The public medicines control labs are about to tender for new tablet dissolution testers, and I want us to bid. Today an analyst stands over the vessels and pulls samples by hand, nights included. We need a twelve-vessel bench tester with an automatic sampler that fills the lab's own tubes. Once every clause is ticked the lowest price wins, so plan for 150 sets a year at no more than €18,000 to build, with €30,000 for all tooling.

The test is USP 711, apparatus 2, at 37 °C. We use the standard 1,000 mL glass vessels (102 mm bore, 110 mm outside, 124 mm flange, 193 mm high), with the paddle 25 mm above the bottom. Labs run two products at once, six vessels each, each at its own speed up to 250 rpm. Full vessels must go from 20 to 37 °C within 45 minutes. Tablets up to 14 mm across have to drop into all twelve within 2 seconds. Then we need at least 12 sampling times unattended: 10 mL from all twelve vessels together, drawn in under 30 seconds, put into 15 x 100 mm test tubes and replaced with fresh medium. Vessels must lift out upright for washing with the paddles left in place.

The benches are 1.8 m long and 900 mm deep, with a shelf 1.15 m above the top, and they take 250 kg with everything filled. There is one 230 V, 10 A circuit. The media are dilute acids and buffers, and a leak must never reach the mains parts. IEC 61010-1 applies: nothing that moves within reach may press a hand with more than 150 N. The labs are far from any service engineer, so the wet parts have to come out without stripping the machine.

---

**What the test and the bench ask for**

Filled, the machine holds about 20 L of bath water and 12 L of medium. The main load cases are a head hanging in front of its lift, a hand under that head, and twelve samples drawn against line pressure.

**Fitting twelve vessels on the bench**

1. **Two rows of six, 138 mm apart in the row and 140 mm between rows.** A collar 134 mm across fits that pitch. One row of twelve would need 12 x 134 = 1,608 mm and leave no room for a sampler. The sampler is a separate unit, 400 mm wide, on the right.

2. **One water bath instead of twelve heating jackets.** Jackets need twelve controls and drift apart. A 1,500 W flow heater warms 32 kg of water and medium by 17 K in 32 x 4.19 x 17 / 1.5 = 1,520 s, or 25 minutes before losses. With everything else the set draws 2,000 W, 8.7 A. A 2,000 W heater would pass 10 A.

3. **A 15.88 mm aluminium deck carries the vessels and the bath's rim.** A foam mat on the base plate supports the bath's floor. The deck weighs about 15 kg; steel would weigh three times that. Each collar locks with a 30 degree turn, so an empty vessel cannot float up.

**Lifting the paddles straight out**

4. **One telescoping column behind the vessels.** A hinged head loses, because a 74.5 mm blade in a 102 mm bore has under 14 mm on each side. Two side columns would need two screws in step. The stroke is 362 mm, 360 mm to the upper switch. There the blades stand 204 mm above the deck, and a vessel with its collar needs 195 mm.

5. **Two size 20 rails, 505 mm long.** That covers the stroke, 71 mm between carriages and one carriage length of 69 mm. With an estimated 40 kg head centred 0.26 m in front, each carriage sees 400 x 0.26 / 0.071 / 2 = 730 N, against 10.3 kN.

6. **A Tr20 x 4 screw with a 3.1 N m stepper.** Lifting 400 N at 35% efficiency takes 400 x 0.004 / (2π x 0.35) = 0.73 N m. The 4 degree lead angle locks itself, so there is no brake. A jam can load the screw with the drive's full 1,700 N, so its bearings' cap is 4.76 mm steel: 850 N on each half, 7.5 mm inside the screws, puts 80 MPa on the 21 mm of steel beside the bore. A 2.28 mm sheet would see 350 MPa and bend.

7. **The head stands on its nut through a ring load cell.** The drive could push 1,700 N, so the motor's own limit cannot protect a hand. The lift stops 60 N off the running weight; 20 ms of delay at 20 mm/s on a hand of 75 N/mm adds 30 N.

**Two products, two speeds**

8. **One belt and one 100 W servo for each six spindles.** Twelve motors cost too much, and one belt gives one speed. The 20:60 reduction turns 0.32 N m into 0.96 N m; I allow 0.1 N m a paddle, 0.6 N m in all. At 250 rpm the motor turns at 750 rpm, and it is rated for 3,000.

9. **Hollow spindles on two 6003 bearings, with a clamp on top.** The clamp sets the paddle's height from above. The paddle unscrews at a joint 25 mm above a full litre's surface. Shafts and blades are 316 stainless, for the acid.

**Dropping tablets and drawing samples**

10. **Two perforated slides drop the tablets.** Each opens six 16 mm pockets with a 20 mm stroke at 25 mm/s, in 0.8 s.

11. **Needles enter only to sample.** A frame between the rows lowers them up to 120 mm and stops midway between blade and surface. The filters stay 20 mm from the glass. Fixed needles would disturb the flow throughout the test.

12. **Twelve 25 mL syringes on one crosshead.** Peristaltic tubes wear and their volumes drift. At 1.2 mm/s a 23 mm bore draws 0.5 mL/s, so 10 mL takes 20 s. Twelve bores at 1 bar need 500 N, and with an estimated 240 N for seals the 2 mm ball screw takes 0.26 N m from a 0.5 N m motor. Four valves a channel connect vessel, tube, fresh medium and refill.

13. **The rack moves, the needles only dip.** Twelve needles in a row fill one row of tubes at a time, so one 258 mm axis serves 15 rows and a waste trough. A gantry would add an axis.

**Keeping liquid off the mains**

14. **Splash wall and drip tray.** In the tester a stainless wall separates the bath from the electrics. In the sampler a tray lies under the valves and the inner ends of the rear unions, above the electrics, and drains outside the back.

15. **One latching button a unit cuts all 24 V through a relay**, and in the tester the heater too. The float switch drops the heater's relay by itself.

16. **Cables.** The head's 9 mm trunk hangs in a free loop behind the tester. No cable flexes inside the column. The collection lines arch out of the bay with slack for the needle bar's 60 mm.

**Making it at 150 sets**

- The collar is the only injection moulding: 1,800 a year repay a mould.
- Bath, head shell, plinth and sampler front are vacuum-formed on simple tools, with 3 degrees of draft or more and rounded edges. Base shell and housing are flat ABS bent hot.
- Mast, sleeve and inner column are 6063 extrusions. Only the mast's rail seats and foot and the column's top are milled.
- The large aluminium plates are routed 6061. Brackets and rear panels are laser-cut and folded, with bends in reach of standard tools.
- Spindles, cartridges, shafts and posts are turned.
- Motors, screws, rails, bearings, belts, syringes, valves, supplies and the screen are bought.

**Assembly and service**

- Fit boards, relays, splash wall and circulator to the base plate.
- Stand the mast on it with rails, screw and inner column, then add the sleeve, bars, feet and shell.
- Hang the bath under the deck and bring both in from the front. Fit the supply and the back panel, then lock in the vessels.
- Build the head on its floor plate, set it on the column and close it with the shell.
- Build the sampler from its floor up: rack, bridge, pump, back, front, housing, hood.
- For service, drain the bath, raise the head, pull both mains plugs, take off the back panel, take out paddles and vessels, loosen the hose clamps, unplug the bath's float and probe and undo six post screws from below. Deck and bath then lift 220 mm and come out forwards under the head. The sampler's housing comes off without its front, once the button's lead is free and the sampler stands clear of the shelf.

**Check against the brief**

- Bench: met. The set is 1,448 mm long on 1,800 mm and about 820 mm deep on 900 mm with its lines; the waste hose runs on to the rear edge.
- Shelf: met, 1,005 mm at the hard stop under 1,150 mm.
- Mass: met, 155 kg empty and about 190 kg filled, of 250 kg.
- Circuit: 8.7 A with the two supplies counted at their rated output. Their losses and power factor come on top, so the current is to be tested with the heater and all drives running.
- Paddle 25 mm above the bottom: met with the head down, the blade at 134 mm and the glass at 109 mm above the bench. The clamp takes up the glass's tolerance.
- Shaft within 2 mm of the vessel's axis, as USP 711 asks: not shown. The collar's fits allow 0.7 mm; what glass, deck, column and head add has to be worked out, then measured with the head down.
- Two speeds up to 250 rpm: met, at 750 of the motors' 3,000 rpm and 0.6 of 0.96 N m. Each slide serves a row and each belt a side, so both products must start and be sampled together.
- 37 °C in 45 minutes: 25 minutes before losses and before the medium's lag behind the bath through 4 mm of glass. That lag has to be worked out before release; the whole is to be tested, with the evenness of the bath.
- Tablets: met, 0.8 s and a fall of 0.1 s against 2 s, and 16 mm pockets for 14 mm tablets.
- Sampling: 15 times against 12, met. The same syringes return 10 mL of fresh medium through the refill needles; the volume returned is to be tested. The 20 s draw is to be tested with loaded filters. A 10 mL sample stands about 22 mm below the tube's rim, so the controller stops the needles 14 mm down; at their full 29 mm they would stand in it.
- Vessels out upright: met with 9 mm to spare, but the front row must come out before the rear.
- 150 N on a hand: missed at the head if its protection fails, else to be tested, with about 90 N at the head and 135 N at the sampling frame. The head's protection is one channel with a controller in it, and a failure leaves the 1,700 N drive behind it. A second channel, with its own sensor and no controller, must cut the lift motor's power before a hand feels 150 N. The screw locks itself and would then hold the hand, so it must also be possible to wind the head up by hand. Where that sensor sits and how a hand reaches the screw have to be worked out. The needle bar can push 260 N, so opening the hood disables the sampler's motors. The pump's crosshead can push 1,400 N behind its window; the wall stands 9 mm from the syringes, but the hollow between two of them has room for a 12 mm test finger. So a clear 3 mm pane, glued on from behind, closes the window.
- Leaks: missed for a burst line. Tray and wall catch drips, but the sampler's supply reaches 78 mm beyond the tray's side, and the tester's pump and heater stand on the same side of the wall as its electrics, so a spray could reach mains parts. Splash-proof enclosures must go round the mains parts of both units, the heater's terminals included; their cooling has to be worked out.
- Wet parts out without stripping: missed for the bath with its pump and heater, the syringes and the valves, else to be tested. Vessels and paddles come out by hand; bath, pump and heater need the back panel off, and the syringes and valves the housing. The bath needs hose couplings, float and probe plugs and deck screws that part without opening the back or reaching below, and the housing screwed hatches to the syringes and valves. With the deck off, pump and heater can then be lifted out from above. Where a hand can reach the couplings, plugs and screws, and what fits through the hatches, has to be worked out.
- Cost and tooling: not costed. The single mould, formed shells, shared belts and bought drives serve them.

**What is to be done next**

1. Draw the changes at the lift, mains parts, bath and sampler housing; the model that follows has none of them yet.
2. Hold its release until all four are in and tested, and the medium's lag and the shafts' offset from the vessels' axes are worked out and measured.
3. Cost the set with all four against €18,000, and its tooling against €30,000, before the bid.

design.py (build123d, millimetres) builds the pieces and their assembly, and ends with product, the parts list, where each made piece names the folder of its shop programs. Part 1 of 6:

FILE: design.py
"""Twelve-vessel dissolution tester with its automatic sampler."""

import functools
import math

from build123d import *


X, Y, Z = Vector(1, 0, 0), Vector(0, 1, 0), Vector(0, 0, 1)
BELOW, ABOVE = (Align.CENTER, Align.CENTER, Align.MAX), (Align.CENTER, Align.CENTER, Align.MIN)
PITCH = {3: 0.5, 4: 0.7, 5: 0.8, 6: 1, 8: 1.25, 12: 1.75, 16: 1.5}
CLEAR = {3: 3.4, 4: 4.5, 5: 5.5, 6: 6.6, 8: 9}
CLINCH = {3: (4.2, 6.3, 1.5), 4: (5.4, 7.9, 2)}  # shank, body and height of a self-clinching nut
CAP_HEAD = {3: 5.5, 4: 7, 5: 8.5, 6: 10, 8: 13}
PLATE, HEAVY_PLATE, THIN_PLATE, CLASP_T = 9.53, 12.7, 4.76, 3.04
PANEL_T, BRACKET_T, SEAM = 1.21, 2.28, 0.1
DOWEL_D, DOWEL_L, DOWEL_SUNK, PRESS_SEAT, SLIP_SEAT = 5, 16, 9, 4.98, 5.02  # reamed seats of dowels and ball plungers
PLUNGER_L, PLUNGER_BALL, PLUNGER_RISE, SPRING_PIN_L = 6, 3.5, 1.2, 12


def corners(dx, dy, at=(0, 0)):
    return [(at[0] + i * dx, at[1] + j * dy) for i in (-1, 1) for j in (-1, 1)]


def pair(x, *ys):
    return [(side * x, y) for side in (-1, 1) for y in ys]


def spaced(count, pitch, middle=0):
    return [middle + (k - (count - 1) / 2) * pitch for k in range(count)]


def polar(r, count, first=0, at=(0, 0)):
    return [(at[0] + r * math.cos(a), at[1] + r * math.sin(a)) for k in range(count) for a in [math.radians(first + 360 * k / count)]]


def slope(degrees):
    return math.tan(math.radians(degrees))


LIFT_DOWN, LIFT_UP, FRAME_STROKE, COVER_STROKE, DOSE_STROKE = 172, 190, 120, 58, 20  # fully raised, the paddles let a vessel out upright
LIFT_OVERRUN = 2  # from the upper switch to the hard stop
PUMP_STROKE, NEEDLE_DOWN, NEEDLE_DIP, NEEDLE_UP, HOOD_OPEN = 60, 35, 20, 25, 100  # the controller ends the dip above a 10 mL sample

# Stations: two rows of six
STATION_PITCH, ROW_GAP, MID_Y = 138, 140, -98
STATION_X, ROW_Y = spaced(6, STATION_PITCH), spaced(2, ROW_GAP, MID_Y)
STATIONS = [(x, y) for y in ROW_Y for x in STATION_X]


def off_shaft(dx, inward):
    """A point at every station, beside its shaft and toward the other row."""
    return [(x + dx, y + inward * math.copysign(1, MID_Y - y)) for x, y in STATIONS]


# Deck and base shell
DECK_W, DECK_D, DECK_R, DECK_T, DECK_TOP, DECK_EDGE = 920, 560, 33, 15.88, 290, 4
DECK_Z = DECK_TOP - DECK_T
SHELL_W, SHELL_D, SHELL_R, SHELL_T, SHELL_Z, SHELL_TOP, SHELL_RETURN = 914, 554, 30, 6, 42, 273, 380
ARCH_W, ARCH_H = 800, 12
WINDOW_TOP_W, WINDOW_LOW_W, WINDOW_Z, WINDOW_TOP, WINDOW_R = 804, 784, 108, 245, 20
BEZEL_T, BEZEL_LIP, BEZEL_LAP = 12, 5, 12
SHELL_SCREW_Y, BACK_SCREWS = (-70, 110), pair(395, 60, 160, 255)
BUTTON_AT, LAMP_AT, INLET_AT, LINK_AT = (186, 235), (228, 235), (186, 165), (226, 165)  # y and z on the right wall
GLAND_AT, TRUNK_D = (-110, 214), 9  # x and z; the head's trunk enters the back panel here
INLET_HOLES, INLET_CUT, LINK_HOLES = 20, (32, 27.5), 12.5

# Base frame
FOOT_D, FOOT_H, FOOT_WAIST, PAD_D, PAD_T, STEM_L, STEM_Z = 52, 32, 15.5, 30, 3, 60, 16
BAR, BAR_Z, SIDE_BAR_L, RISER_D, RISER_H, POST_D, POST_STUD = 31.75, 45, 494, 31.75, 8, 19.05, 9
BAR_X, BAR_MID = SHELL_W / 2 - SHELL_T - BAR / 2, BAR_Z + BAR / 2
CROSS_Y, FOOT_Y, POST_Y, RISER_X = (-200, 75, 228), (-230, 195), (-120, 30, 150), 130
FEET, POSTS, RISERS = pair(BAR_X, *FOOT_Y) + [(0, CROSS_Y[2])], pair(BAR_X, *POST_Y), pair(RISER_X, *CROSS_Y)
BASE_Z = BAR_Z + BAR + RISER_H
BASE_TOP = BASE_Z + PLATE
DRAIN_Y, DRAIN_X = -160, -320
SUMP_D, SUMP_DEPTH = 30, 3  # a drain's flange lies flush with the floor that it empties
POST_SPIGOT, POST_SPIGOT_L, DRAIN_DROP = 13, 4, 31  # the spigots place the deck over the base plate

# Bath and vessels; the vessel and the paddle have the sizes of USP <711>, apparatus 2
BATH_W, BATH_D, BATH_R, BATH_T, BATH_DRAFT, BATH_FLANGE, GASKET_T, MAT_T = 820, 276, 45, 3, 3, (848, 320), 3, 5
GASKET_SEAT, MAT_SEAT = 2, 4  # closed-cell foam; spacers leave the gasket squeezed by a third
BATH_RIM = DECK_Z - GASKET_SEAT
BATH_H = BATH_RIM - BASE_TOP - MAT_SEAT - BATH_T
BATH_SCREWS = [(x, MID_Y + y) for x in spaced(9, 90) for y in (-152, 152)]
WATER_Z, PUMP_X, HEATER_X, RETURN_X, RETURN_Z = 146, -292, -205, 315, 218  # the water comes in high at one end of the bath and leaves low at the other
RETURN_HOSE_Y, RETURN_HOSE_Z = 54, 256  # the hose runs under the bath's flange, over the float switch
FLOAT_X, FLOAT_Z, BATH_PORT_D, ELBOW_REACH = -STATION_PITCH, 240, 16.5, 20.5  # the float's nut is reached from the back, and the float leaves through a vessel's hole
VESSEL_BORE, VESSEL_D, VESSEL_FLANGE, VESSEL_H, VESSEL_LIP = 102, 110, 124, 193, 5
COLLAR_D, COLLAR_H, COLLAR_WALL, SKIRT_D, SKIRT_H, LUG_D, LUG_W, LUG_PLAY, LOCK_TURN = 134, 10, 3, 116, 19.5, 126, 8, 0.3, 30
LOCK_PIN_D, LOCK_PIN_SUNK, DETENT_R = 3, 8, 62  # under the deck a pin stops one lug, and a sprung ball drops into the groove of the next
LOCK_PINS = [(x + (LUG_W + LOCK_PIN_D) / 2, y + (LUG_D - LOCK_PIN_D) / 2) for x, y in STATIONS]
DETENTS = [(x + DETENT_R * math.cos(math.radians(30)), y - DETENT_R / 2) for x, y in STATIONS]
BATH_PROBE_AT, GROMMET_AT, GROMMET_D = (0, 28), (-135, 205), 20

# Behind the bath
SPLASH_Y, SPLASH_W, SPLASH_H, SPLASH_SCREWS = 68, 836, 172, [(x, 56) for x in spaced(4, 250)]
BUFFERS, BUFFER_H = corners(126, 58, (-258, 180)), 15
CIRCULATOR_TOP = BASE_TOP + BUFFER_H + THIN_PLATE
PUMP_Y, HEATER_Y, UNIT_HOLES = 195, 180, (36, 22)
SPLASH_SLOTS = [(PUMP_X, WATER_Z, 44), (HEATER_X, WATER_Z, 30), (FLOAT_X, FLOAT_Z, 40)]  # x, z and width; the bath comes down with its hoses clamped on
LEAK_HOLES = [(x, 110) for x in spaced(3, 85, -255)] + [(-100, 84)]  # a leak at the circulator runs out here, short of the electrics
MAIN_RELAY, MAIN_RELAY_AT, SAMPLER_RELAY_AT = (52, 27, 28, 22), (431, 228), (50, 530)
SUPPLY_AT, RELAY_AT, DRIVER_AT, BASE_BOARD_AT, EARTH_AT = (295, 205), (345, 118), (140, 205), (215, 108), (405, 115)
CUT_OFF_AT = (412, 86)  # the relay in both of the heater's mains leads
SUPPLY_HOLES, SUPPLY_PLATE, SUPPLY_EARS = (75, 25), (242, 90, 3.42), pair(114, 35)  # the supply leaves through the back on its plate
BACK_EARTH_AT, SAMPLER_BACK_EARTH_AT = (360, 200), (165, 340)  # x and z
BASE_WAY = (108, 118)  # cable way
BOARD_T, STANDOFF_H, BOARD_EDGE = 1.6, 10, 5
BASE_BOARD, HEAD_BOARD, SAMPLER_BOARD = (150, 70), (140, 100), (190, 130)
TRUNK_PEGS = pair(6.17, 1.6)  # Molex Mega-Fit header

# Column
COLUMN_Y, SLEEVE_W, SLEEVE_D, SLEEVE_R, SLEEVE_WALL, SLEEVE_TOP, SLEEVE_GROOVE = 180, 170, 160, 10, 3.5, 458, 58
SLEEVE_PORTS, WIPER_T = corners(76, 71, (0, COLUMN_Y)), 4
INNER_W, INNER_FRONT, INNER_BACK, INNER_R, INNER_WALL, INNER_REAR_WALL, INNER_Z = 142, 112, 246, 10, 5, 10, 268
INNER_PORTS = pair(60, 123) + [(x, 241) for x in spaced(3, 42)]
PLATE_FACE, PLATE_W = INNER_BACK - INNER_REAR_WALL, INNER_W - 2 * INNER_WALL  # a milled plate closes the column's back and seats the carriages
COLUMN_SCREWS, HEAD_DOWELS = [(240.5, z) for z in spaced(4, 96, 485)], pair(56, INNER_PORTS[-1][1])
FLANGE_W, FLANGE_D, FLANGE_H, FLANGE_SCREWS = 220, 196, 20, corners(98, 60, (0, COLUMN_Y))
MAST_W, MAST_FRONT, MAST_BACK, MAST_WEB, MAST_SLOT, MAST_TOP, MAST_SHOULDER = 110, 132, 208, 12, 62, 604, 3
RAIL_X, RAIL_L, RAIL_H, CARRIAGE_Z, CARRIAGE_HOLES = 42, 505, 28, (306, 377), (16, 16)
RAIL_W, RAIL_TOP, RAIL_WAIST, CARRIAGE_L, CARRIAGE_W = 20, 15.5, 14.6, 69.1, 42  # low profile rail, size 20
RAIL_HOLES, MAST_SCREWS, MAST_DOWELS = spaced(9, 60, MAST_TOP - RAIL_L / 2), pair(RAIL_X, 145, 186), pair(RAIL_X, 165)
LIFT_Y, LIFT_MOTOR_Z, THRUST_Z, THRUST_H, LIFT_NUT_H, LIFT_LEAD, LIFT_SCREW_L, LIFT_MOTOR_SIZE = 175, 132, 178, 24, 12, 4, 405, (60, 88)
LIFT_NUT_Z = MAST_TOP - LIFT_UP - LIFT_NUT_H  # the nut's block meets the mast's cap at the top
CELL_D, CELL_BORE, CELL_H, CELL_CIRCLE, CELL_THREAD, NUT_FLANGE_T = 50, 30.6, 12, 21, 10, 7  # the head stands on the nut through a load cell, which feels a trapped hand
CELL_Z, CELL_WAY_Y, CELL_LANE_Y = LIFT_NUT_Z - CELL_H, 226, 232  # its lead passes up through the block and behind the rails
NEMA23, NEMA17, BLOCK_SCREW_X, NUT_BLOCK_H, VANE_H, VANE_STEP = 23.57, 15.5, 8, 30, 6, 4
NEMA17_THREAD, NEMA23_FLANGE, SERVO_THREAD = 4.5, 5, 7  # NEMA 17 faces are tapped M3; NEMA 23 and 24 flanges have plain holes
LIFT_SENSORS = [(-16, LIFT_NUT_Z - LIFT_DOWN), (-16, LIFT_NUT_Z + VANE_H + LIFT_UP - LIFT_OVERRUN)]  # each meets an edge of the nut block's vane at an end of the stroke
LEAD_D, CLIP_REACH, CLIP_RISE, CLIP_T, SWITCH_LANES = 3, 9.5, 2.7, 2.4, (-16, -34)  # every lead in the column is clipped down, and none flexes
MAST_CLIPS = [(SWITCH_LANES[0] + CLIP_REACH, 160)] + [(SWITCH_LANES[1] + CLIP_REACH, z) for z in spaced(4, 120, 340)]
PLATE_CLIPS = [(CLIP_REACH, z) for z in (480, 600)]
COUPLING_Z, COUPLING_SCREW_Z = LIFT_MOTOR_Z + 7, (6, 28)
THRUST_SCREWS, LIFT_NUT_CIRCLE, BLOCK_ROWS, NUT_BLOCK_SCREWS = polar(24, 4, 45, (0, LIFT_Y)), 19.5, (6, 18), pair(10, 8, 22)
WEB_SCREWS = pair(BLOCK_SCREW_X, LIFT_MOTOR_Z + PLATE / 2, *[THRUST_Z + z for z in BLOCK_ROWS])
INNER_SCREWS = [p for at in pair(RAIL_X, *CARRIAGE_Z) for p in corners(*CARRIAGE_HOLES, at)]

# Head
HEAD_Z, HEAD_W, HEAD_FRONT, HEAD_BACK, HEAD_H, HEAD_R, HEAD_EDGE, SKIN = 650, 820, -250, 274, 122, 35, 28, 3
HEAD_DRAFT, FRONT_LEAN, POD_LEAN = 4, 11, 7
POD_H, POD_W, POD_BACK, POD_PROUD, POD_SIDE, POD_EDGE = 155, 252, -184, 1.5, 6.5, 7
HUMP_W, HUMP_FRONT, HUMP_BACK, HUMP_H, HUMP_SLOPE = 520, 84, 236, 14, 35
SCREEN_W, SCREEN_H, SCREEN_MID = 165, 124, 78
SCREEN_MODULE, SCREEN_NOTCH_Y = (183, 141, 6), -238.5  # outline of an 8 inch 4:3 panel, whose lower border stands in a notch of the floor
FLOOR_Z = HEAD_Z + 8
FLOOR_TOP, HEAD_TOP = FLOOR_Z + PLATE, HEAD_Z + HEAD_H
RIM_SCREW_Y, RIB_X, RIB_SIZE, RIB_SCREW_Y = (-150, 10, 170), 120, (15.875, 44.45), spaced(5, 105, 20)
SOCKETS, PORTS, HEAD_BOARD_AT = [(-96, 205), (-215, 30), (-330, 150)], [(360, 205), (360, 180), (300, 205)], (-235, 195)
HEAD_LAMP_AT, DUST_CAP_D, DUST_CAP_X, DUST_CAP_Z = (-160, 14), 22, 19, 20

# Spindles; heights from the top of the head's floor
CARTRIDGE_D, CARTRIDGE_FLANGE, CARTRIDGE_NOSE, CARTRIDGE_DROP, CARTRIDGE_H, CARTRIDGE_PCD = 44, 62, 32, 28, 61, 53
SPINDLE_D, SPINDLE_BEARINGS, SPINDLE_TOP, BELT_Z, BELT_W, BELT_T = 17, (3, 47), 114, 77, 9, 1.2
SHAFT_GUIDE, SHAFT_RELIEF = 45, 10.5  # the spindle guides the shaft at its nose, the clamp at its top
SPACER_D, SPACER_BORE = 34.925, 28.575  # stock tube
CLAMP_D, CLAMP_H, CLAMP_SEAT = 36, 18, 8
CLAMP_Z = FLOOR_TOP + SPINDLE_TOP - CLAMP_SEAT
SHAFT_D, PADDLE_Z, SHAFT_JOINT, SHAFT_STUD = 9.525, 306, 445, 12
BLADE_TOP, BLADE_LOW, BLADE_H, BLADE_T, BLADE_R = 74.5, 42, 19, 3.42, 41.5
SPINDLE_TEETH, MOTOR_TEETH, BELT_PITCH, IDLER_D = 60, 20, 3, 32
SERVOS, IDLERS, SERVO_FACE, SERVO_FEET = pair(300, 88), pair(2 * STATION_PITCH, *spaced(2, 144, MID_Y)), 66, (48, 18)

# Sampling frame
FRAME_Z, FRAME_W, FRAME_D, FRAME_SKIRT_H, GUIDE_X, GUIDE_D, BUSH_D, BUSH_HOLES, BUSH_FLANGE, BUSH_BODY = 608, 724, 100, 46, 170, 12, 21, 16, 6, 24
FRAME_TOP, FRAME_LEAD, GUIDE_TOP, FRAME_SENSOR_AT = FRAME_Z + PLATE, 4, FLOOR_TOP + BUSH_FLANGE + FRAME_STROKE, (-45, MID_Y)
FRAME_MOTOR_L, SKIRT_FOLD = 25, 15  # the frame stalls under 150 N, and its skirts meet a finger with a flat
SKIRT_HOLES = pair(230, 17) + pair(322, 17)
LONG_NEEDLES, SHORT_NEEDLES, PROBES = off_shaft(-11, 26), off_shaft(11, 26), off_shaft(0, 36)
NEEDLE_D, NEEDLE_TOP, LONG_NEEDLE_L, SHORT_NEEDLE_L, SKIRT_SCREW_X = 3, 626, 160, 150, [-255, -STATION_PITCH, STATION_PITCH, 255]
POST_PLACES, POST_WAY, SHAFT_WAY = pair(GUIDE_X, MID_Y) + [(0, MID_Y)], 19, CLAMP_D + 2  # the shell lifts off over the clamps
SIDE_POST_H, MIDDLE_POST_H, POST_BORE, NEEDLE_WALL, COLLECT_WALL = 33, 43, 16, 0.8, 0.5
COUPLER_D, COUPLER_GRIP, COUPLER_TOP = 7, 7, 11
LINE_Y, LEAD_Y, LINE_X, LINE_BACK, HOLDER_RISE, HOLDER_BORE = MID_Y - 20, MID_Y + 20, 385, 250, 27, 13  # lanes of the liquid lines and the probes' leads
FRAME_HOLDERS = [(x, LINE_Y) for x in (-110, 110, 360)] + [(x, LEAD_Y) for x in (-360, -110, 110)]
HEAD_HOLDERS = [(-LINE_X, 60), (LINE_X, 60), (LINE_X, 140), (160, LINE_BACK)]

# Cover and dosing strips
COVER_Z, COVER_W, COVER_D, COVER_T, END_RAIL_W, END_RAIL_H, LID_D, LID_T = 474, 780, 260, 12, 27, 32, 122, 5
COVER_TOP, END_RAIL_SCREW_Y = COVER_Z + COVER_T, spaced(2, 110)
COVER_RODS, COVER_ROD_D, ROD_SLEEVE_D, ROD_SLEEVE_Z = pair(255, *ROW_Y), 9.525, 17, 590
ROD_SLEEVE_BORE, ROD_TOP, ROD_BUSH_D, ROD_BUSH_L, ROD_PLAY = 11, FLOOR_TOP + 2.5, 13, 12, 0.3  # a PTFE bush at each end of the sleeve guides the rod
POCKET_OUT, POCKET_D, STRIP_W, STRIP_H, SLIDE_W, SLIDE_T, THUMB_DX = 40, 16, 30, 20, 22, 4, 36
CHANNEL_W, CHANNEL_H, COVER_RIDE = SLIDE_W + 0.8, SLIDE_T + 0.5, 1  # at working height the vessels lift the cover off its stops
STRIP_Y = spaced(2, ROW_GAP + 2 * POCKET_OUT, MID_Y)
DOSE_PIN_X, DOSE_IN, DOSE_PIN_D, DOSER_X, DOSER_HOLES = -322, 26, 4, -2 * STATION_PITCH, 6  # the dosers' screws lie between two lids
CLASP_Y, CLASP_W, CLASP_Z, STRIKER_H, STRIKER_STUD = -162, 36, 578, 34, 11.6
CLASP_SCREWS, CLASP_FIXINGS = corners(13, 12, (0, 602)), pair(10, CLASP_Y - 12)
CLASP_WAY = (26, CLASP_Y)  # for the lead of the clasp's switch

# Sampler: y from its front face
SAMPLER = Pos(755, -DECK_D / 2, 0)
SAMPLER_W, SAMPLER_D, SAMPLER_H, SAMPLER_R, SAMPLER_EDGE, SAMPLER_DRAFT = 400, 700, 700, 24, 9, 3
SAMPLER_FEET, PLINTH_Z, PLINTH_TOP, TRAY_FLOOR_Z, TRAY_FLOOR_T = pair(150, 48, 662), BAR_Z + THIN_PLATE, 112, 100, 3.42
BED = TRAY_FLOOR_Z + TRAY_FLOOR_T
FACE_Y, FACE_DEPTH, LEDGE_Y, LEDGE_TOP, LEDGE_T, HOUSING_T, CHEEK_W, CHEEK_H = 306, 30, 263, 335, 10, 4, 20, 37
BAY_W, BAY_Z, BAY_TOP, BAY_DEPTH, BAY_SIDE, PUMP_WINDOW, PUMP_WINDOW_Z, PANE_LAP, PANE_T = 276, 490, 652, 26, 22, (176, 54), 527, 6, 3
BLUE_W, BLUE_Z, BLUE_T, BLUE_SCREWS, UNION_PITCH, UNION_Y = 258, 432, 3, pair(120, 428), 18.8, 319
BLUE_EAR, FIELD_SIZE, FIELD_Z = 10, (14, 8, 0.5), 454
SERVICE_W, SERVICE_Z, SERVICE_TOP = 220, 438, 482  # behind the valve cover, a window onto the front valves' ports
UNION_RISE = 0.1  # the formed sheet is this much thicker in the floor of the bay
HOOD_T, HOOD_R, HOOD_SLOPE, HOOD_NOSE, HANDLE_L, HANDLE_Z, HANDLE_SCREW_X = 3, 6, 11, 14, 346, 126, 166
HANDLE_GAP, FLAG_Z, SENSE_GAP = 10, 118.3, 1.5
HINGE_X, HINGE_Y, HINGE_RISE, HINGE_FACE, HINGE_HOLES = 155, 261, 5.5, -0.5, (12.5, 12.5)
HOOD_REAR, HOOD_STRIP, HOOD_WAY = 4, (386, 36), 7  # the hinges are screwed through sleeves into a strip that carries the acrylic over its whole width
BRIDGE_Y, BRIDGE_BACK, BRIDGE_TOP, BRIDGE_FOOT = 338, 665, 288, 24
BRIDGE_X = SAMPLER_W / 2 - HOUSING_T
TONGUE_W, TONGUE_DROP, FLOOR_BACK, FLOOR_LIP = 380, 26, 684, 34  # the bridge's top folds down and the floor folds up to carry the back panel
BACK_ANCHORS = pair(160, TRAY_FLOOR_Z + 22) + pair(160, BRIDGE_TOP - 16)
STAY_X, STAY_T, STAY_BACK, STAY_TOP, STAY_SCREW_Y = 178, 20, 385, 470, (348, 372)  # the front stands on the bridge, so that the housing comes off by itself
DRIP_W, DRIP_FRONT, DRIP_BACK, DRIP_H, DRIP_DEPTH, DRIP_RIM, TALL_POST = 192, 310, 708, 16, 11, 10, 100
DRIP_WING, DRIP_WING_BACK, DRIP_WALL = 244, 345, 3
DRIP_Z, DRIP_POSTS = BRIDGE_TOP + TALL_POST, pair((DRIP_W - DRIP_RIM) / 2, 420, 672)
SPOUT_AT = (0, DRIP_Z + DRIP_H / 2)
BRIDGE_SCREWS, HOUSING_SCREWS = pair(BRIDGE_X - 15, 360, 500, 630), corners(130, 55, (505, 200))
SAMPLER_BUTTON_AT, SAMPLER_INLET_AT, SAMPLER_LINK_AT = (385, 628), (120, 340), (50, 340)
BULKHEADS, BULKHEAD_PORTS = [(0, 500), (0, 440)], [(x, y) for y in (-11, 11) for x in spaced(6, 16)]
BULKHEAD_SIZE, BULKHEAD_SCREW_X, BACK_Y, BACK_T, BACK_FIXINGS = (122, 48, 12), 55, 695, 1.9, [(679, 330), (679, 600)]
MANIFOLD_AT, MANIFOLD_SCREW_X, MANIFOLD_DEPTH = (0, 545), 25, 26  # fresh medium
SAMPLER_SUPPLY_AT, SAMPLER_BOARD_AT = (125, 570), (-70, 560)

# Rack: 12 x 15 tubes and a waste trough
CHANNEL_PITCH, RACK_PITCH, FIRST_ROW, NEEDLE_Y, TUBE_D, TUBE_L = 21, 17, 30, 288, 15, 100
CHANNEL_X, RACK_ROWS = spaced(12, CHANNEL_PITCH), [FIRST_ROW + k * RACK_PITCH for k in range(15)]
RACK_STROKE = NEEDLE_Y - FIRST_ROW
RACK_W, RACK_FRONT, RACK_BACK, TRAY_BACK, RACK_WALL, RACK_H, RACK_TABS = 252, 18, 326, 304, 6, 100, (70, 250)
RACK_LEVELS, RACK_T = (6.5, 50, 90), (6, 3, 3)
MINI_X, MINI_L, MINI_Y, MINI_H, MINI_HOLES, RACK_CARRIAGE_Y = 80, 350, 320, 13, 10, 190
RACK_Z = BED + MINI_H + THIN_PLATE
RACK_SCREW_X, RACK_SCREW_Z, RACK_MOTOR_Y, RACK_NUT_Y, RACK_LEAD = 150, 140, 590, 296, 8
RACK_NUT_FIXINGS, RACK_MOTOR_FIXINGS, SMALL_NUT_CIRCLE = pair(8, -16), pair(12, -17), 8
KNOB_Z = 29
RUNNER_W, RUNNER_T, RUNNER_BACK, RUNNER_NOSE, RUNNER_EDGE, RUNNER_SCREW_Y, RACK_DETENT_Y = 20, 6, 296, (5, 20), 2.5, (70, 270), 50
RUNNER_X = (RACK_W - RUNNER_W) / 2 - 0.3
TROUGH, TROUGH_Y, TROUGH_FLOOR, NIPPLE_L = (250, 39, 58), 300, 8, 50  # it drains 690 mL/min, twice what the pump gives
GUTTER_W, GUTTER_FRONT, GUTTER_BACK, GUTTER_H, GUTTER_FLOOR = 60, 270, 600, 12, 4.5  # under the trough's nipple all along the rack's stroke
GUTTER_SCREWS, WASTE_AT, WASTE_SEAT = pair(20, GUTTER_FRONT + 7), (0, 572), BED + GUTTER_FLOOR - SUMP_DEPTH

# Needle bar and pump
YOKE_Z, ARM_X, ARM_W, NEEDLE_BAR, NEEDLE_SCREW_Y, NEEDLE_LEAD, COLLECT_TIP = 334, 84, 8, (252, 20, 15), 362, 4, 240
NEEDLE_BAR_Z = YOKE_Z + PLATE
LOOP_RISE, LOOP_Y = 28, 268  # the arch of the collection lines
APRON_H, APRON_T, RISER_BOSS = 38, 3, 10  # the bar's apron stays inside the ledge at full height, so that no gap opens for a finger
PUMP_Z, SYRINGE_PITCH, SYRINGE_ROWS, PUMP_LEAD, PUMP_NUT_CIRCLE, CROSSHEAD_Z = 480, 29, (358, 448), 2, 14.5, 593
PUMP_TOP, PUMP_MID, PILLAR_L = PUMP_Z + PLATE, sum(SYRINGE_ROWS) / 2, PUMP_Z - BRIDGE_TOP
SYRINGES = [(x, y) for y in SYRINGE_ROWS for x in spaced(6, SYRINGE_PITCH)]
PILLARS, PUMP_GUIDES = pair(108, NEEDLE_SCREW_Y, 452), pair(80, PUMP_MID)
PUMP_MOTOR_L, PUMP_STOPS, TIE_STOPS, PUMP_STOP_D, TIE_STOP_L = 41, pair(50, PUMP_MID), pair(62, PUMP_MID), 12.7, 20
PUMP_LOW, PUMP_HIGH = -0.2, PUMP_TOP + PILLAR_L + THIN_PLATE - TIE_STOP_L - CROSSHEAD_Z - HEAVY_PLATE  # hard stops, short of the barrels' floors and of the home switch
PUMP_SENSOR_AT, NEEDLE_SENSOR_AT, RACK_SENSOR_AT, HOOD_SENSOR_AT = (45, PUMP_MID), (102, 381), (118, 20), (-HANDLE_SCREW_X, 12)

# Hole patterns that two pieces share, and small sizes that follow from those above
RELAY_HOLES, DRIVER_HOLES, SERVO_HOLES, BAY_DRAFT, ARCH_R, ARCH_RISE, RACK_TAB_W, COLLECT_D, FITTING_STEP = 23.8, 56, 18, 5, 37, 8, 30, 2.1, 11
PORT_DEPTH, FITTING_STUD, FITTING_GAP, COLLECT_SEAT = 7.5, 7.5, 1.5, 2.2  # the gap under a fitting's shoulder is its travel onto the ferrule
PORT_FLOOR = PORT_DEPTH + 3 * PITCH[6]
VALVE_PORTS, VALVE_NUT_L, VALVE_BACK = {"sample": (-7, -13), "refill": (7, -13), "collect": (-7, -27), "medium": (7, -27)}, 8, 13  # x and z on the outer face
VALVE_SIZE, VALVE_PORT, VALVE_HOLES, COIL_SIZE, SYRINGE_SEAL = (28, 30, 34), 8, [(-10, -10), (10, 10)], (7, 22, 26), 0.5
VALVE_FACE = VALVE_BACK - VALVE_SIZE[1]
VALVE_SCREWS = [(x + dx, y + dy) for x, y in SYRINGES for dx, dy in VALVE_HOLES]
RELAY_SCREWS = [(RELAY_AT[0] + dx, RELAY_AT[1]) for dx in (-RELAY_HOLES, RELAY_HOLES)]
DRIVER_SCREWS = [(DRIVER_AT[0], DRIVER_AT[1] + dy) for dy in (-DRIVER_HOLES, DRIVER_HOLES)]
MAIN_RELAY_SCREWS, SAMPLER_RELAY_SCREWS = ([(x, y + dy) for dy in (-MAIN_RELAY[3], MAIN_RELAY[3])] for x, y in (MAIN_RELAY_AT, SAMPLER_RELAY_AT))
CUT_OFF_SCREWS = [(CUT_OFF_AT[0] + dx, CUT_OFF_AT[1]) for dx in (-MAIN_RELAY[3], MAIN_RELAY[3])]
SUPPLY_PLATE_SCREWS = [(SUPPLY_AT[0] + dx, SUPPLY_AT[1] + dy) for dx, dy in SUPPLY_EARS]
CIRCULATOR_SCREWS = corners(*UNIT_HOLES, (PUMP_X, PUMP_Y)) + corners(*UNIT_HOLES, (HEATER_X, HEATER_Y))
NUT_BLOCK_FIXINGS = [(x, LIFT_NUT_Z + z) for x, z in NUT_BLOCK_SCREWS]
CELL_TOP_HOLES, CELL_LOW_HOLES = polar(CELL_CIRCLE, 4, 45), polar(LIFT_NUT_CIRCLE, 4)
CARTRIDGE_SCREWS = [p for at in STATIONS for p in polar(CARTRIDGE_PCD / 2, 3, 90, at)]
SERVO_SCREWS = [p for at in SERVOS for p in corners(*SERVO_FEET, at)]
PORT_SCREWS = [(x + dx, y) for x, y in PORTS for dx in (-14, 14)]
CLAMP_SCREW_Z = (CLAMP_SEAT / 2, CLAMP_SEAT + 5)
SPINDLE_FLATS = (BELT_Z - 10.1, SPINDLE_TOP - CLAMP_SEAT / 2)
THUMB_SCREWS = [(x + THUMB_DX, y) for y in STRIP_Y for x in STATION_X]
DOSER_Y = (STRIP_Y[0] + DOSE_IN, STRIP_Y[1] - DOSE_IN)
DOSER_SCREWS = [(DOSER_X + dx, y) for y in DOSER_Y for dx in (-DOSER_HOLES, DOSER_HOLES)]
RACK_MOTOR_SCREWS = [(RACK_SCREW_X + x, RACK_MOTOR_Y + y) for x, y in RACK_MOTOR_FIXINGS]
MINI_SCREWS = pair(MINI_X, *spaced(7, 50, MINI_Y))
TRAY_SCREWS = [p for at in pair(MINI_X, RACK_CARRIAGE_Y) for p in corners(MINI_HOLES, MINI_HOLES, at)]
TUBES = [(x, y) for y in RACK_ROWS for x in CHANNEL_X]
SAMPLER_SUPPLY_SCREWS, SAMPLER_EARTH_AT, BRIDGE_WAYS, FLOOR_WAY = corners(38.5, 58.5, SAMPLER_SUPPLY_AT), (50, 645), [(-60, 470), (50, 600)], (-150, 620)


def plug_row(y, pitch, *names):
    return {name: (x, y) for name, x in zip(names, spaced(len(names), pitch))}


# Where the leads plug into the boards
BASE_PLUGS = plug_row(27, 21, "head power", "lift step", "lift power", "supply", "lamp", "relay") | plug_row(-27, 18, "lower limit", "upper limit", "pump", "head data", "bath probe", "float", "link")
HEAD_PLUGS = {"load cell": (58, -12)} | plug_row(41, 20, "probes", "cover", "dosers", "lamp", "data", "supply") | plug_row(-41, 24, "left servo", "screen", "frame home", "frame motor", "right servo")
SAMPLER_PLUGS = {"hood": (-78, 38)} | plug_row(56, 36, "rack home", "rack motor", "link", "supply") | plug_row(-56, 26, "pump motor", "front valves", "rear valves", "pump home", "needle motor", "needle home")


def bush_screws(bushes):
    return [(x, y + dy) for x, y in bushes for dy in (-BUSH_HOLES, BUSH_HOLES)]


def facing(points, way):
    """A place at each point, with its z along way."""
    return [Location(Plane(origin=p, z_dir=way)) for p in points]


def on(z, points, way=Z):
    return facing([(x, y, z) for x, y in points], way)


def on_y(y, points, way=Y):
    return facing([(x, y, z) for x, z in points], way)


def on_x(x, points, way=X):
    return facing([(x, y, z) for y, z in points], way)


def on_sides(x, points):
    return on_x(-x, points, -X) + on_x(x, points)


def within(frames, places):
    return [frame * place for frame in frames for place in places]


def drill(places, d, depth):
    with Locations(*places):
        Cylinder(d / 2, depth, align=BELOW, mode=Mode.SUBTRACT)


def tap(places, d, depth):
    """Blind thread, with its core hole three pitches deeper."""
    drill(places, d, depth)
    drill(places, d - PITCH[d], depth + 3 * PITCH[d])


def counterbore(places, d, depth):
    drill(places, CLEAR[d], depth)
    drill(places, CAP_HEAD[d] + 1, d + 0.5)


def countersink(places, d, depth):
    drill(places, CLEAR[d], depth)
    with Locations(*places):
        Cone(d / 2, 1.12 * d, 0.62 * d, align=BELOW, mode=Mode.SUBTRACT)


def block(x0, x1, y0, y1, z0, z1, mode=Mode.ADD):
    with Locations((x0, y0, z0)):
        Box(x1 - x0, y1 - y0, z1 - z0, align=(Align.MIN,) * 3, mode=mode)


def boss(places, d, height):
    with Locations(*places):
        Cylinder(d / 2, height, align=ABOVE)


def half_section(*points):
    """The section of a round piece, from (radius, z) corners."""
    with BuildSketch(Plane.XZ) as section:
        Polygon(*points, align=None)
    return section.sketch


def pad(width, y0, y1, r, z=0, x=0):
    with BuildSketch(Plane.XY.offset(z)) as outline:
        with Locations((x, (y0 + y1) / 2)):
            RectangleRounded(width, y1 - y0, r)
    return outline.sketch


def pad_upright(width, z0, z1, r, y):
    with BuildSketch(Plane.XZ.offset(-y)) as outline:
        with Locations((0, (z0 + z1) / 2)):
            RectangleRounded(width, z1 - z0, r)
    return outline.sketch


def folded(plane, points, t, r):
    """The section of bent sheet: points follow one face, the sheet lies to their left, r is the inner radius."""
    path = [Vector(*p) for p in points]
    ways = [(b - a).normalized() for a, b in zip(path, path[1:])]
    lefts = [Vector(-w.Y, w.X) for w in ways]
    other = [p + (a + b) * (t / (1 + a.dot(b))) for p, a, b in zip(path, [lefts[0], *lefts], [*lefts, lefts[-1]])]
    with BuildSketch(plane) as section:
        Polygon(*[(p.X, p.Y) for p in path + other[::-1]], align=None)
        for k in range(1, len(path) - 1):
            inner, outer = (other[k], path[k]) if ways[k - 1].cross(ways[k]).Z > 0 else (path[k], other[k])
            fillet(section.vertices().sort_by_distance(inner)[0], r)
            fillet(section.vertices().sort_by_distance(outer)[0], r + t)
    return section.sketch


def board_holes(size, at=(0, 0)):
    """One in each corner; a long board has two more at its middle."""
    columns = 3 if size[0] > 160 else 2
    return [(x, y) for x in spaced(columns, (size[0] - 2 * BOARD_EDGE) / (columns - 1), at[0]) for y in spaced(2, size[1] - 2 * BOARD_EDGE, at[1])]


# Standard parts


def hexagon(across, z, height, mode=Mode.ADD):
    with BuildSketch(Plane.XY.offset(z)) as outline:
        RegularPolygon(across / 2, 6, major_radius=False)
    extrude(outline.sketch, amount=height, mode=mode)


def shank(d, length):
    return [(0, -length), (0.38 * d, -length), (d / 2, 0.12 * d - length)]


@functools.cache
def make_cap_screw(d, length):
    r = CAP_HEAD[d] / 2
    with BuildPart() as screw:
        revolve(half_section(*shank(d, length), (d / 2, 0), (r, 0), (r, 0.9 * d), (r - 0.1 * d, d), (0, d)), Axis.Z)
        hexagon({3: 2.5, 4: 3, 5: 4, 6: 5, 8: 6}[d], d, -0.55 * d, Mode.SUBTRACT)
    return screw.part


@functools.cache
def make_button_screw(d, length):
    with BuildPart() as screw:
        revolve(half_section(*shank(d, length), (d / 2, 0), (0.95 * d, 0), (0.95 * d, 0.08 * d), (0.8 * d, 0.32 * d), (0.48 * d, 0.55 * d), (0, 0.55 * d)), Axis.Z)
        hexagon({3: 2, 4: 2.5, 5: 3, 6: 4}[d], 0.55 * d, -0.35 * d, Mode.SUBTRACT)
    return screw.part


@functools.cache
def make_flat_screw(d, length):
    with BuildPart() as screw:
        revolve(half_section(*shank(d, length), (d / 2, -0.62 * d), (1.12 * d, 0), (0, 0)), Axis.Z)
        hexagon({3: 2, 4: 2.5, 5: 3, 6: 4, 8: 5}[d], 0, -0.4 * d, Mode.SUBTRACT)
    return screw.part


@functools.cache
def make_set_screw(d, length):
    with BuildPart() as screw:
        revolve(half_section(*shank(d, length), (d / 2, 0), (0, 0)), Axis.Z)
        hexagon(d / 2, 0, -0.45 * d, Mode.SUBTRACT)
    return screw.part


@functools.cache
def make_thumb_screw(length):
    with BuildPart() as screw:
        revolve(half_section(*shank(4, length), (2, 0), (6.5, 0), (6.5, 6), (5.5, 7), (0, 7)), Axis.Z)
    return screw.part


@functools.cache
def make_nut(d, across, height):
    with BuildPart() as nut:
        hexagon(across, 0, height)
        Hole(d / 2)
    return nut.part


@functools.cache
def make_ring(bore, d, height, z=0):
    """Bearing rings, seals, washers, pads, pins and rods."""
    with BuildPart() as ring:
        revolve(half_section((bore / 2, z), (d / 2, z), (d / 2, z + height), (bore / 2, z + height)), Axis.Z)
    return ring.part


@functools.cache
def make_clinch_nut(d):
    shank_d, body, height = CLINCH[d]
    with BuildPart() as nut:
        revolve(half_section((d / 2, -0.9), (shank_d / 2, -0.9), (shank_d / 2, 0), (body / 2, 0), (body / 2, height), (d / 2, height)), Axis.Z)
    return nut.part


def make_circlip():
    with BuildPart() as clip:
        revolve(half_section((15.6, 0), (18.5, 0), (18.5, 1.5), (15.6, 1.5)), Axis.Z, 320)
    return clip.part


@functools.cache
def make_guide_shaft(length):
    with BuildPart() as shaft:
        boss([(0, 0, 0)], GUIDE_D, length)
        chamfer(shaft.edges().filter_by(GeomType.CIRCLE), 0.5)
        drill(on(0, [(0, 0)], -Z) + on(length, [(0, 0)]), 6, 15)
    return shaft.part


def make_ball_bush():
    """Flange on z = 0, body below."""
    with BuildPart() as bush:
        with BuildSketch():
            Circle(21)
            Rectangle(27, 42, mode=Mode.INTERSECT)
        extrude(amount=BUSH_FLANGE)
        boss([(0, 0, -BUSH_BODY)], BUSH_D - 0.02, BUSH_BODY)
        Hole(GUIDE_D / 2 + 0.02)
        drill(on(BUSH_FLANGE, [(0, -BUSH_HOLES), (0, BUSH_HOLES)]), 4.5, BUSH_FLANGE)
    return bush.part


def make_rail(length, width, height, waist, holes, d):
    """Along x, its seat on z = 0."""
    with BuildPart() as rail:
        Box(length, width, height, align=ABOVE)
        with Locations(*[(0, side * width / 2, 0.62 * height) for side in (-1, 1)]):
            Box(length, width - waist, 0.22 * height, mode=Mode.SUBTRACT)
        drill(on(height, [(x, 0) for x in holes]), d + 0.5, height)
        drill(on(height, [(x, 0) for x in holes]), CAP_HEAD[d] + 0.7, {5: 8.5, 3: 4.5}[d])
    return rail.part


def make_carriage(length, width, top, gap, rail_w, rail_h, waist, holes, d, deep):
    with BuildPart() as carriage:
        block(-length / 2, length / 2, -width / 2, width / 2, gap, top)
        block(-length, length, -rail_w / 2 - 0.05, rail_w / 2 + 0.05, 0, rail_h + 0.05, Mode.SUBTRACT)
        with Locations(*[(0, side * (rail_w + waist + 0.3) / 4, 0.62 * rail_h) for side in (-1, 1)]):
            Box(length, (rail_w - waist) / 2, 0.22 * rail_h - 0.1)
        drill(on(top, corners(*holes)), d, deep)
    return carriage.part


def make_motor(side, length, holes, d, pilot, shaft, bore_depth, thread=0):
    """Stator and caps of a square motor: its face on z = 0, the body below, the lead's socket at -y. Without a thread, it has a flange with plain holes."""
    with BuildPart() as motor:
        Box(side, side, length, align=BELOW)
        chamfer(motor.edges().filter_by(Axis.Z), 4 if thread else 2)
        boss([(0, 0, 0)], pilot, 1.6)
        drill(on(1.6, [(0, 0)]), shaft + 0.1, bore_depth + 1.6)
        if thread:
            drill(on(0, corners(holes, holes)), d, thread)
        else:
            with Locations(*on(-NEMA23_FLANGE, corners(holes + d, holes + d))):
                Box(4 * d, 4 * d, length, align=BELOW, mode=Mode.SUBTRACT)
            drill(on(0, corners(holes, holes)), d + 0.2, NEMA23_FLANGE)
        block(-8, 8, -side / 2, 4 - side / 2, 3 - length, 9 - length, Mode.SUBTRACT)
    return motor.part


def make_motor_shaft(d, inside, length, flat=0):
    with BuildPart() as shaft:
        revolve(half_section((0, -inside), (d / 2, -inside), (d / 2, length - 0.6), (d / 2 - 0.6, length), (0, length)), Axis.Z)
        if flat:
            block(d / 2 - 0.5, d, -d, d, length - flat, length, Mode.SUBTRACT)
    return shaft.part


def make_screw_nut(bore, body, length, flange, thick, circle, d):
    """Flanged nut of a lead screw: the flange's seat on z = 0, its body above."""
    with BuildPart() as nut:
        revolve(half_section((bore / 2 + 0.05, -thick), (flange / 2, -thick), (flange / 2, 0), (body / 2, 0), (body / 2, length - thick), (bore / 2 + 0.05, length - thick)), Axis.Z)
        drill(on(0, polar(circle, 4, 45)), CLEAR[d], thick)
    return nut.part


def make_lift_screw():
    """z = 0 at the shoulder that stands on the bearings."""
    with BuildPart() as screw:
        revolve(half_section((0, -46), (5.5, -46), (6, -45.5), (6, 0), (9, 0), (9, 4), (10, 5), (10, LIFT_SCREW_L - 1), (9, LIFT_SCREW_L), (0, LIFT_SCREW_L)), Axis.Z)
        block(5.5, 6, -6, 6, -46, -32, Mode.SUBTRACT)
    return screw.part


def make_load_cell():
    """A ring that is screwed to the nut's flange below and to the nut's block above."""
    with BuildPart() as cell:
        Cylinder(CELL_D / 2, CELL_H, align=ABOVE)
        Hole(CELL_BORE / 2)
        chamfer(cell.edges().filter_by(GeomType.CIRCLE), 0.5)
        drill(on(CELL_H, CELL_TOP_HOLES), 4, CELL_THREAD)
        drill(on(0, CELL_LOW_HOLES, -Z), 5, CELL_THREAD)
    return cell.part


def make_coupling():
    with BuildPart() as coupling:
        revolve(half_section((4, 0), (15, 0), (15, 12), (13, 12), (13, 22), (15, 22), (15, 34), (6, 34), (6, 15), (4, 15)), Axis.Z)
        drill(on_x(15, [(0, z) for z in COUPLING_SCREW_Z]), 4, 15)
    return coupling.part


def make_stop_collar():
    """DIN 705 A."""
    with BuildPart() as collar:
        Cylinder(11, 12, align=ABOVE)
        Hole(GUIDE_D / 2 + 0.02)
        drill(on_x(11, [(0, 6)]), 6, 11)
    return collar.part


def make_frame_screw():
    with BuildPart() as screw:
        revolve(half_section(*shank(5, 8), (2.5, 0), (4, 0), (4, 193), (3.2, 194), (0, 194)), Axis.Z)
    return screw.part


def pulley_radius(teeth):
    return teeth * BELT_PITCH / math.pi / 2 - 0.38


def make_pulley(teeth, bore, hub, screw):
    """HTD 3M; z = 0 in the middle of the teeth, the hub below, its set screw along x."""
    r = pulley_radius(teeth)
    with BuildPart() as pulley:
        with BuildSketch():
            Circle(r)
            with PolarLocations(r, teeth):
                Rectangle(2.4, 1.8, mode=Mode.SUBTRACT)
        extrude(amount=5.15, both=True)
        boss([(0, 0, 5.15), (0, 0, -6.35)], 2 * r + 4.5, 1.2)
        boss([(0, 0, -13.85)], hub, 7.5)
        Hole(bore / 2)
        drill(on_x(hub / 2, [(0, -10.1)]), screw, hub / 2)
    return pulley.part


def belt_wheels(side):
    """The wheels of one belt in running order: x, y, and the radius of the belt's toothed face, negative on a back idler."""
    big, small, idler = pulley_radius(SPINDLE_TEETH), pulley_radius(MOTOR_TEETH), -IDLER_D / 2 - BELT_T
    (inner, middle, outer), (front, rear) = STATION_X[3:], ROW_Y
    wheels = [(inner, front, big), (middle, front, big), (*IDLERS[2], idler), (outer, front, big), (outer, rear, big), (*SERVOS[1], small), (*IDLERS[3], idler), (middle, rear, big), (inner, rear, big)]
    return [(side * x, y, r) for x, y, r in wheels]


def belt_loop(grow):
    wheels = [(Vector(x, y), r + grow) for x, y, r in belt_wheels(1)]
    runs = []
    for (a, ra), (b, rb) in zip(wheels, wheels[1:] + wheels[:1]):
        out = (b - a).normalized().rotate(Axis.Z, -math.degrees(math.acos((ra - rb) / (b - a).length)))
        runs.append((a + out * ra, b + out * rb))
    with BuildLine() as loop:
        for (start, end), (onward, _) in zip(runs, runs[1:] + runs[:1]):
            Line(start, end)
            TangentArc(end, onward, tangent=end - start)
    return Face(loop.wire())


def make_belt():
    with BuildPart() as belt:  # drawn without its teeth
        extrude(belt_loop(BELT_T), amount=BELT_W / 2, both=True)
        extrude(belt_loop(0), amount=BELT_W, both=True, mode=Mode.SUBTRACT)
    return belt.part


def make_sensor(length):
    """M8 proximity switch: its face on z = 0, looking up."""
    with BuildPart() as sensor:
        revolve(half_section((0, 0), (4, 0), (4, 2 - length), (2.5, 2 - length), (2.5, -length), (0, -length)), Axis.Z)
    return sensor.part


def make_vessel():
    """z = 0 under the flange."""
    centre = VESSEL_LIP - VESSEL_H + VESSEL_D / 2
    with BuildPart() as vessel:
        with BuildSketch(Plane.XZ):
            with BuildLine():
                Polyline((VESSEL_D / 2, centre), (VESSEL_D / 2, 0), (VESSEL_FLANGE / 2, 0), (VESSEL_FLANGE / 2, VESSEL_LIP), (VESSEL_BORE / 2, VESSEL_LIP), (VESSEL_BORE / 2, centre))
                CenterArc((0, centre), VESSEL_BORE / 2, 0, -90)
                Line((0, centre - VESSEL_BORE / 2), (0, centre - VESSEL_D / 2))
                CenterArc((0, centre), VESSEL_D / 2, -90, 90)
            make_face()
        revolve(axis=Axis.Z)
    return vessel.part


def make_probe(length):
    with BuildPart() as probe:
        revolve(half_section((0, -length), (1.5, 1 - length), (1.5, -8), (3, -8), (3, 0), (4.5, 0), (4.5, 6), (2, 10), (0, 10)), Axis.Z)
    return probe.part


def make_tip_filter():
    with BuildPart() as tip:
        revolve(half_section((0, -6), (2.4, -6), (3, -5), (3, 5), (NEEDLE_D / 2 - 0.045, 5), (NEEDLE_D / 2 - 0.045, 0), (0, 0)), Axis.Z)
    return tip.part

def make_needle_coupler():
    """A reducing union with a nut and a ferrule at each end; z = 0 at the needle's end, and the PTFE tube enters from above."""
    r, grip = COUPLER_D / 2, NEEDLE_D / 2
    outside = [(r, -COUPLER_GRIP), (r, -1), (r - 0.8, -1), (r - 0.8, 4), (r, 4), (r, COUPLER_TOP - 1), (r - 1, COUPLER_TOP)]
    with BuildPart() as coupler:
        revolve(half_section((grip, -COUPLER_GRIP), *outside, (0.8, COUPLER_TOP), (0.8, 0), (grip, 0)), Axis.Z)
    return coupler.part


def make_line_holder():
    """A ratchet clamp on an M4 stud; the bundle runs along x."""
    with BuildPart() as holder:
        boss([(0, 0, -8)], 4, 8)
        hexagon(7, 0, HOLDER_RISE - HOLDER_BORE / 2 - 1)
        boss(on_x(-2.5, [(0, HOLDER_RISE)]), HOLDER_BORE + 4, 5)
        drill(on_x(5, [(0, HOLDER_RISE)]), HOLDER_BORE, 10)
    return holder.part


def make_ball_plunger():
    """z = 0 at its face."""
    with BuildPart() as plunger:
        Cylinder(DOWEL_D / 2, PLUNGER_L, align=BELOW)
        chamfer(plunger.edges().group_by(Axis.Z)[0], 0.4)
        with Locations((0, 0, PLUNGER_RISE - PLUNGER_BALL / 2)):
            Sphere(PLUNGER_BALL / 2)
    return plunger.part


def make_wall_elbow():
    """M16 bulkhead elbow, put in from outside; z = 0 inside the wall, the barb toward -x."""
    wall, axis = -BATH_T - 0.02, -ELBOW_REACH
    with BuildPart() as elbow:
        revolve(half_section((0, axis - 7), (7, axis - 7), (7, wall - 3), (13, wall - 3), (13, wall), (8, wall), (8, 8), (4, 8), (4, axis - 4), (0, axis - 4)), Axis.Z)
        boss(on_x(-5, [(0, axis)], -X), 10, 27)
        drill(on_x(-32, [(0, axis)], -X), 8, 32)
    return elbow.part


def make_hose_clip():
    """Drawn with the wall of the hose that it squeezes onto a 10 mm barb"""
    with BuildPart() as clip:
        boss([(0, 0, -3)], 15.2, 6)
        block(-4, 4, 0, 11, -3, 3)
        boss(on_x(4, [(8.5, 0)]), 4.6, 4)  # the head of its screw
        Hole(5)
    return clip.part


def make_cable_clip():
    """The cable runs along y; the screw stands on the origin."""
    with BuildPart() as clip:
        block(-CLIP_REACH, 4.5, -5, 5, 0, CLIP_T)
        boss(on_y(-5, [(-CLIP_REACH, CLIP_RISE)]), 2 * CLIP_RISE - 0.02, 10)
        drill(on_y(5, [(-CLIP_REACH, CLIP_RISE)]), LEAD_D, 10)
        drill(on(CLIP_T, [(0, 0)]), 4.3, CLIP_T)
    return clip.part


def make_cable_gland():
    """M16 x 1.5; z = 0 on the panel."""
    with BuildPart() as gland:
        revolve(half_section((0, -7), (8, -7), (8, 0), (8.5, 0), (8.5, 20), (6, 23), (0, 23)), Axis.Z)
        hexagon(19, 0, 5)
        hexagon(19, 9, 9)
        Hole(TRUNK_D / 2)
    return gland.part


def make_wall_fitting():
    """M16 bulkhead with a hose barb: its flange on z = 0, the barb below."""
    with BuildPart() as fitting:
        revolve(half_section((4, 3), (13, 3), (13, 0), (8, 0), (8, -12), (5, -12), (5, -20), (4.6, -20), (4.6, -22), (5, -22), (4.4, -26), (4, -26)), Axis.Z)
    return fitting.part


def make_drain_fitting():
    """M16 tank connector: its flange on z = 0, inside the bath."""
    with BuildPart() as fitting:
        revolve(half_section((4, 3), (13, 3), (13, 0), (8, 0), (8, -20), (4, -20)), Axis.Z)
    return fitting.part


def make_drain_elbow():
    """Rigid; it screws onto the tank connector, whose end seals on its floor. The barb points to -x."""
    with BuildPart() as elbow:
        boss([(0, 0, -DRAIN_DROP - 7)], 22, DRAIN_DROP - 3)
        boss(on_x(-9, [(0, -DRAIN_DROP)], -X), 10, 20)
        drill(on(-10, [(0, 0)]), 16, 10)
        drill(on(-10, [(0, 0)]), 8, DRAIN_DROP - 6)
        drill(on_x(-29, [(0, -DRAIN_DROP)], -X), 7, 29)
    return elbow.part


def make_spout():
    """M6 hose barb; z = 0 at its shoulder."""
    with BuildPart() as spout:
        revolve(half_section((1.8, -8), (3, -8), (3, 0), (4.5, 0), (4.5, 7), (3, 7), (3, 14), (3.5, 14), (2.6, 19), (1.8, 19)), Axis.Z)
    return spout.part


def make_trough_nipple():
    """z = 0 under the trough."""
    with BuildPart() as nipple:
        revolve(half_section((2.5, TROUGH_FLOOR), (4, TROUGH_FLOOR), (4, 1 - NIPPLE_L), (3, -NIPPLE_L), (2.5, -NIPPLE_L)), Axis.Z)
    return nipple.part


def make_drain_valve():
    """Quick coupling with a shut-off; z = 0 on the shell, pointing out."""
    with BuildPart() as valve:
        revolve(half_section((4, -54), (5, -54), (5, -38), (8, -38), (8, 0), (13, 0), (13, 10), (15, 12), (15, 24), (17, 24), (17, 34), (8, 34), (8, 14), (4, 14)), Axis.Z)
    return valve.part


def make_float_switch():
    with BuildPart() as switch:
        revolve(half_section((0, -14), (8, -14), (8, 0), (12, 0), (12, 4), (4, 4), (4, 12), (8, 12), (8, 42), (0, 42)), Axis.Z)
    return switch.part


def make_water_unit(d, length, riser_y):
    """Pump or heater on its foot: one barb on the axis toward -y, one upward."""
    axis = WATER_Z - CIRCULATOR_TOP
    with BuildPart() as unit:
        block(-UNIT_HOLES[0] - 6, UNIT_HOLES[0] + 6, -UNIT_HOLES[1] - 8, UNIT_HOLES[1] + 8, 0, 3)
        block(-15, 15, -UNIT_HOLES[1] - 8, UNIT_HOLES[1] + 8, 3, axis)
        boss(on_y(-length / 2, [(0, axis)]), d, length)
        boss(on_y(-length / 2, [(0, axis)], -Y) + on(axis + d / 2 - 2, [(0, riser_y)]), 10, 16)
        drill(on_y(-length / 2 - 16, [(0, axis)], -Y), 8, length / 2 + 20 + riser_y)
        drill(on(axis + d / 2 + 14, [(0, riser_y)]), 7, d / 2 + 14)
        drill(on(3, corners(*UNIT_HOLES)), 4.5, 3)
    return unit.part


def make_buffer():
    with BuildPart() as buffer:
        revolve(half_section((0, -8), (2, -8), (2, 0), (7.5, 0), (7.5, BUFFER_H), (2, BUFFER_H), (2, BUFFER_H - 7), (0, BUFFER_H - 7)), Axis.Z)
    return buffer.part


def make_supply(length, width, holes, d):
    """Enclosed supply, its terminals on a step at +x."""
    with BuildPart() as supply:
        Box(length, width, 30, align=ABOVE)
        block(length / 2 - 17, length / 2, -width / 2 + 3, width / 2 - 3, 16, 30, Mode.SUBTRACT)
        with Locations(*[(x, 0, 30) for x in spaced(9, 12, -12)]):
            Box(4, width - 30, 2, mode=Mode.SUBTRACT)
        drill(on(0, corners(*holes), -Z), d, 5)
    return supply.part


def make_flanged_unit(length, width, height, holes):
    """Relay or stepper driver, with a fixing ear at each end of y."""
    with BuildPart() as unit:
        Box(width, length, 3, align=ABOVE)
        Box(width, 2 * holes - 10, height, align=ABOVE)
        drill(on(3, [(0, -holes), (0, holes)]), 4.5, 3)
    return unit.part


def make_standoff(height):
    with BuildPart() as standoff:
        hexagon(5.5, 0, height)
        boss([(0, 0, -6)], 3, 6)
        drill(on(height, [(0, 0)]), 3, 7)
    return standoff.part
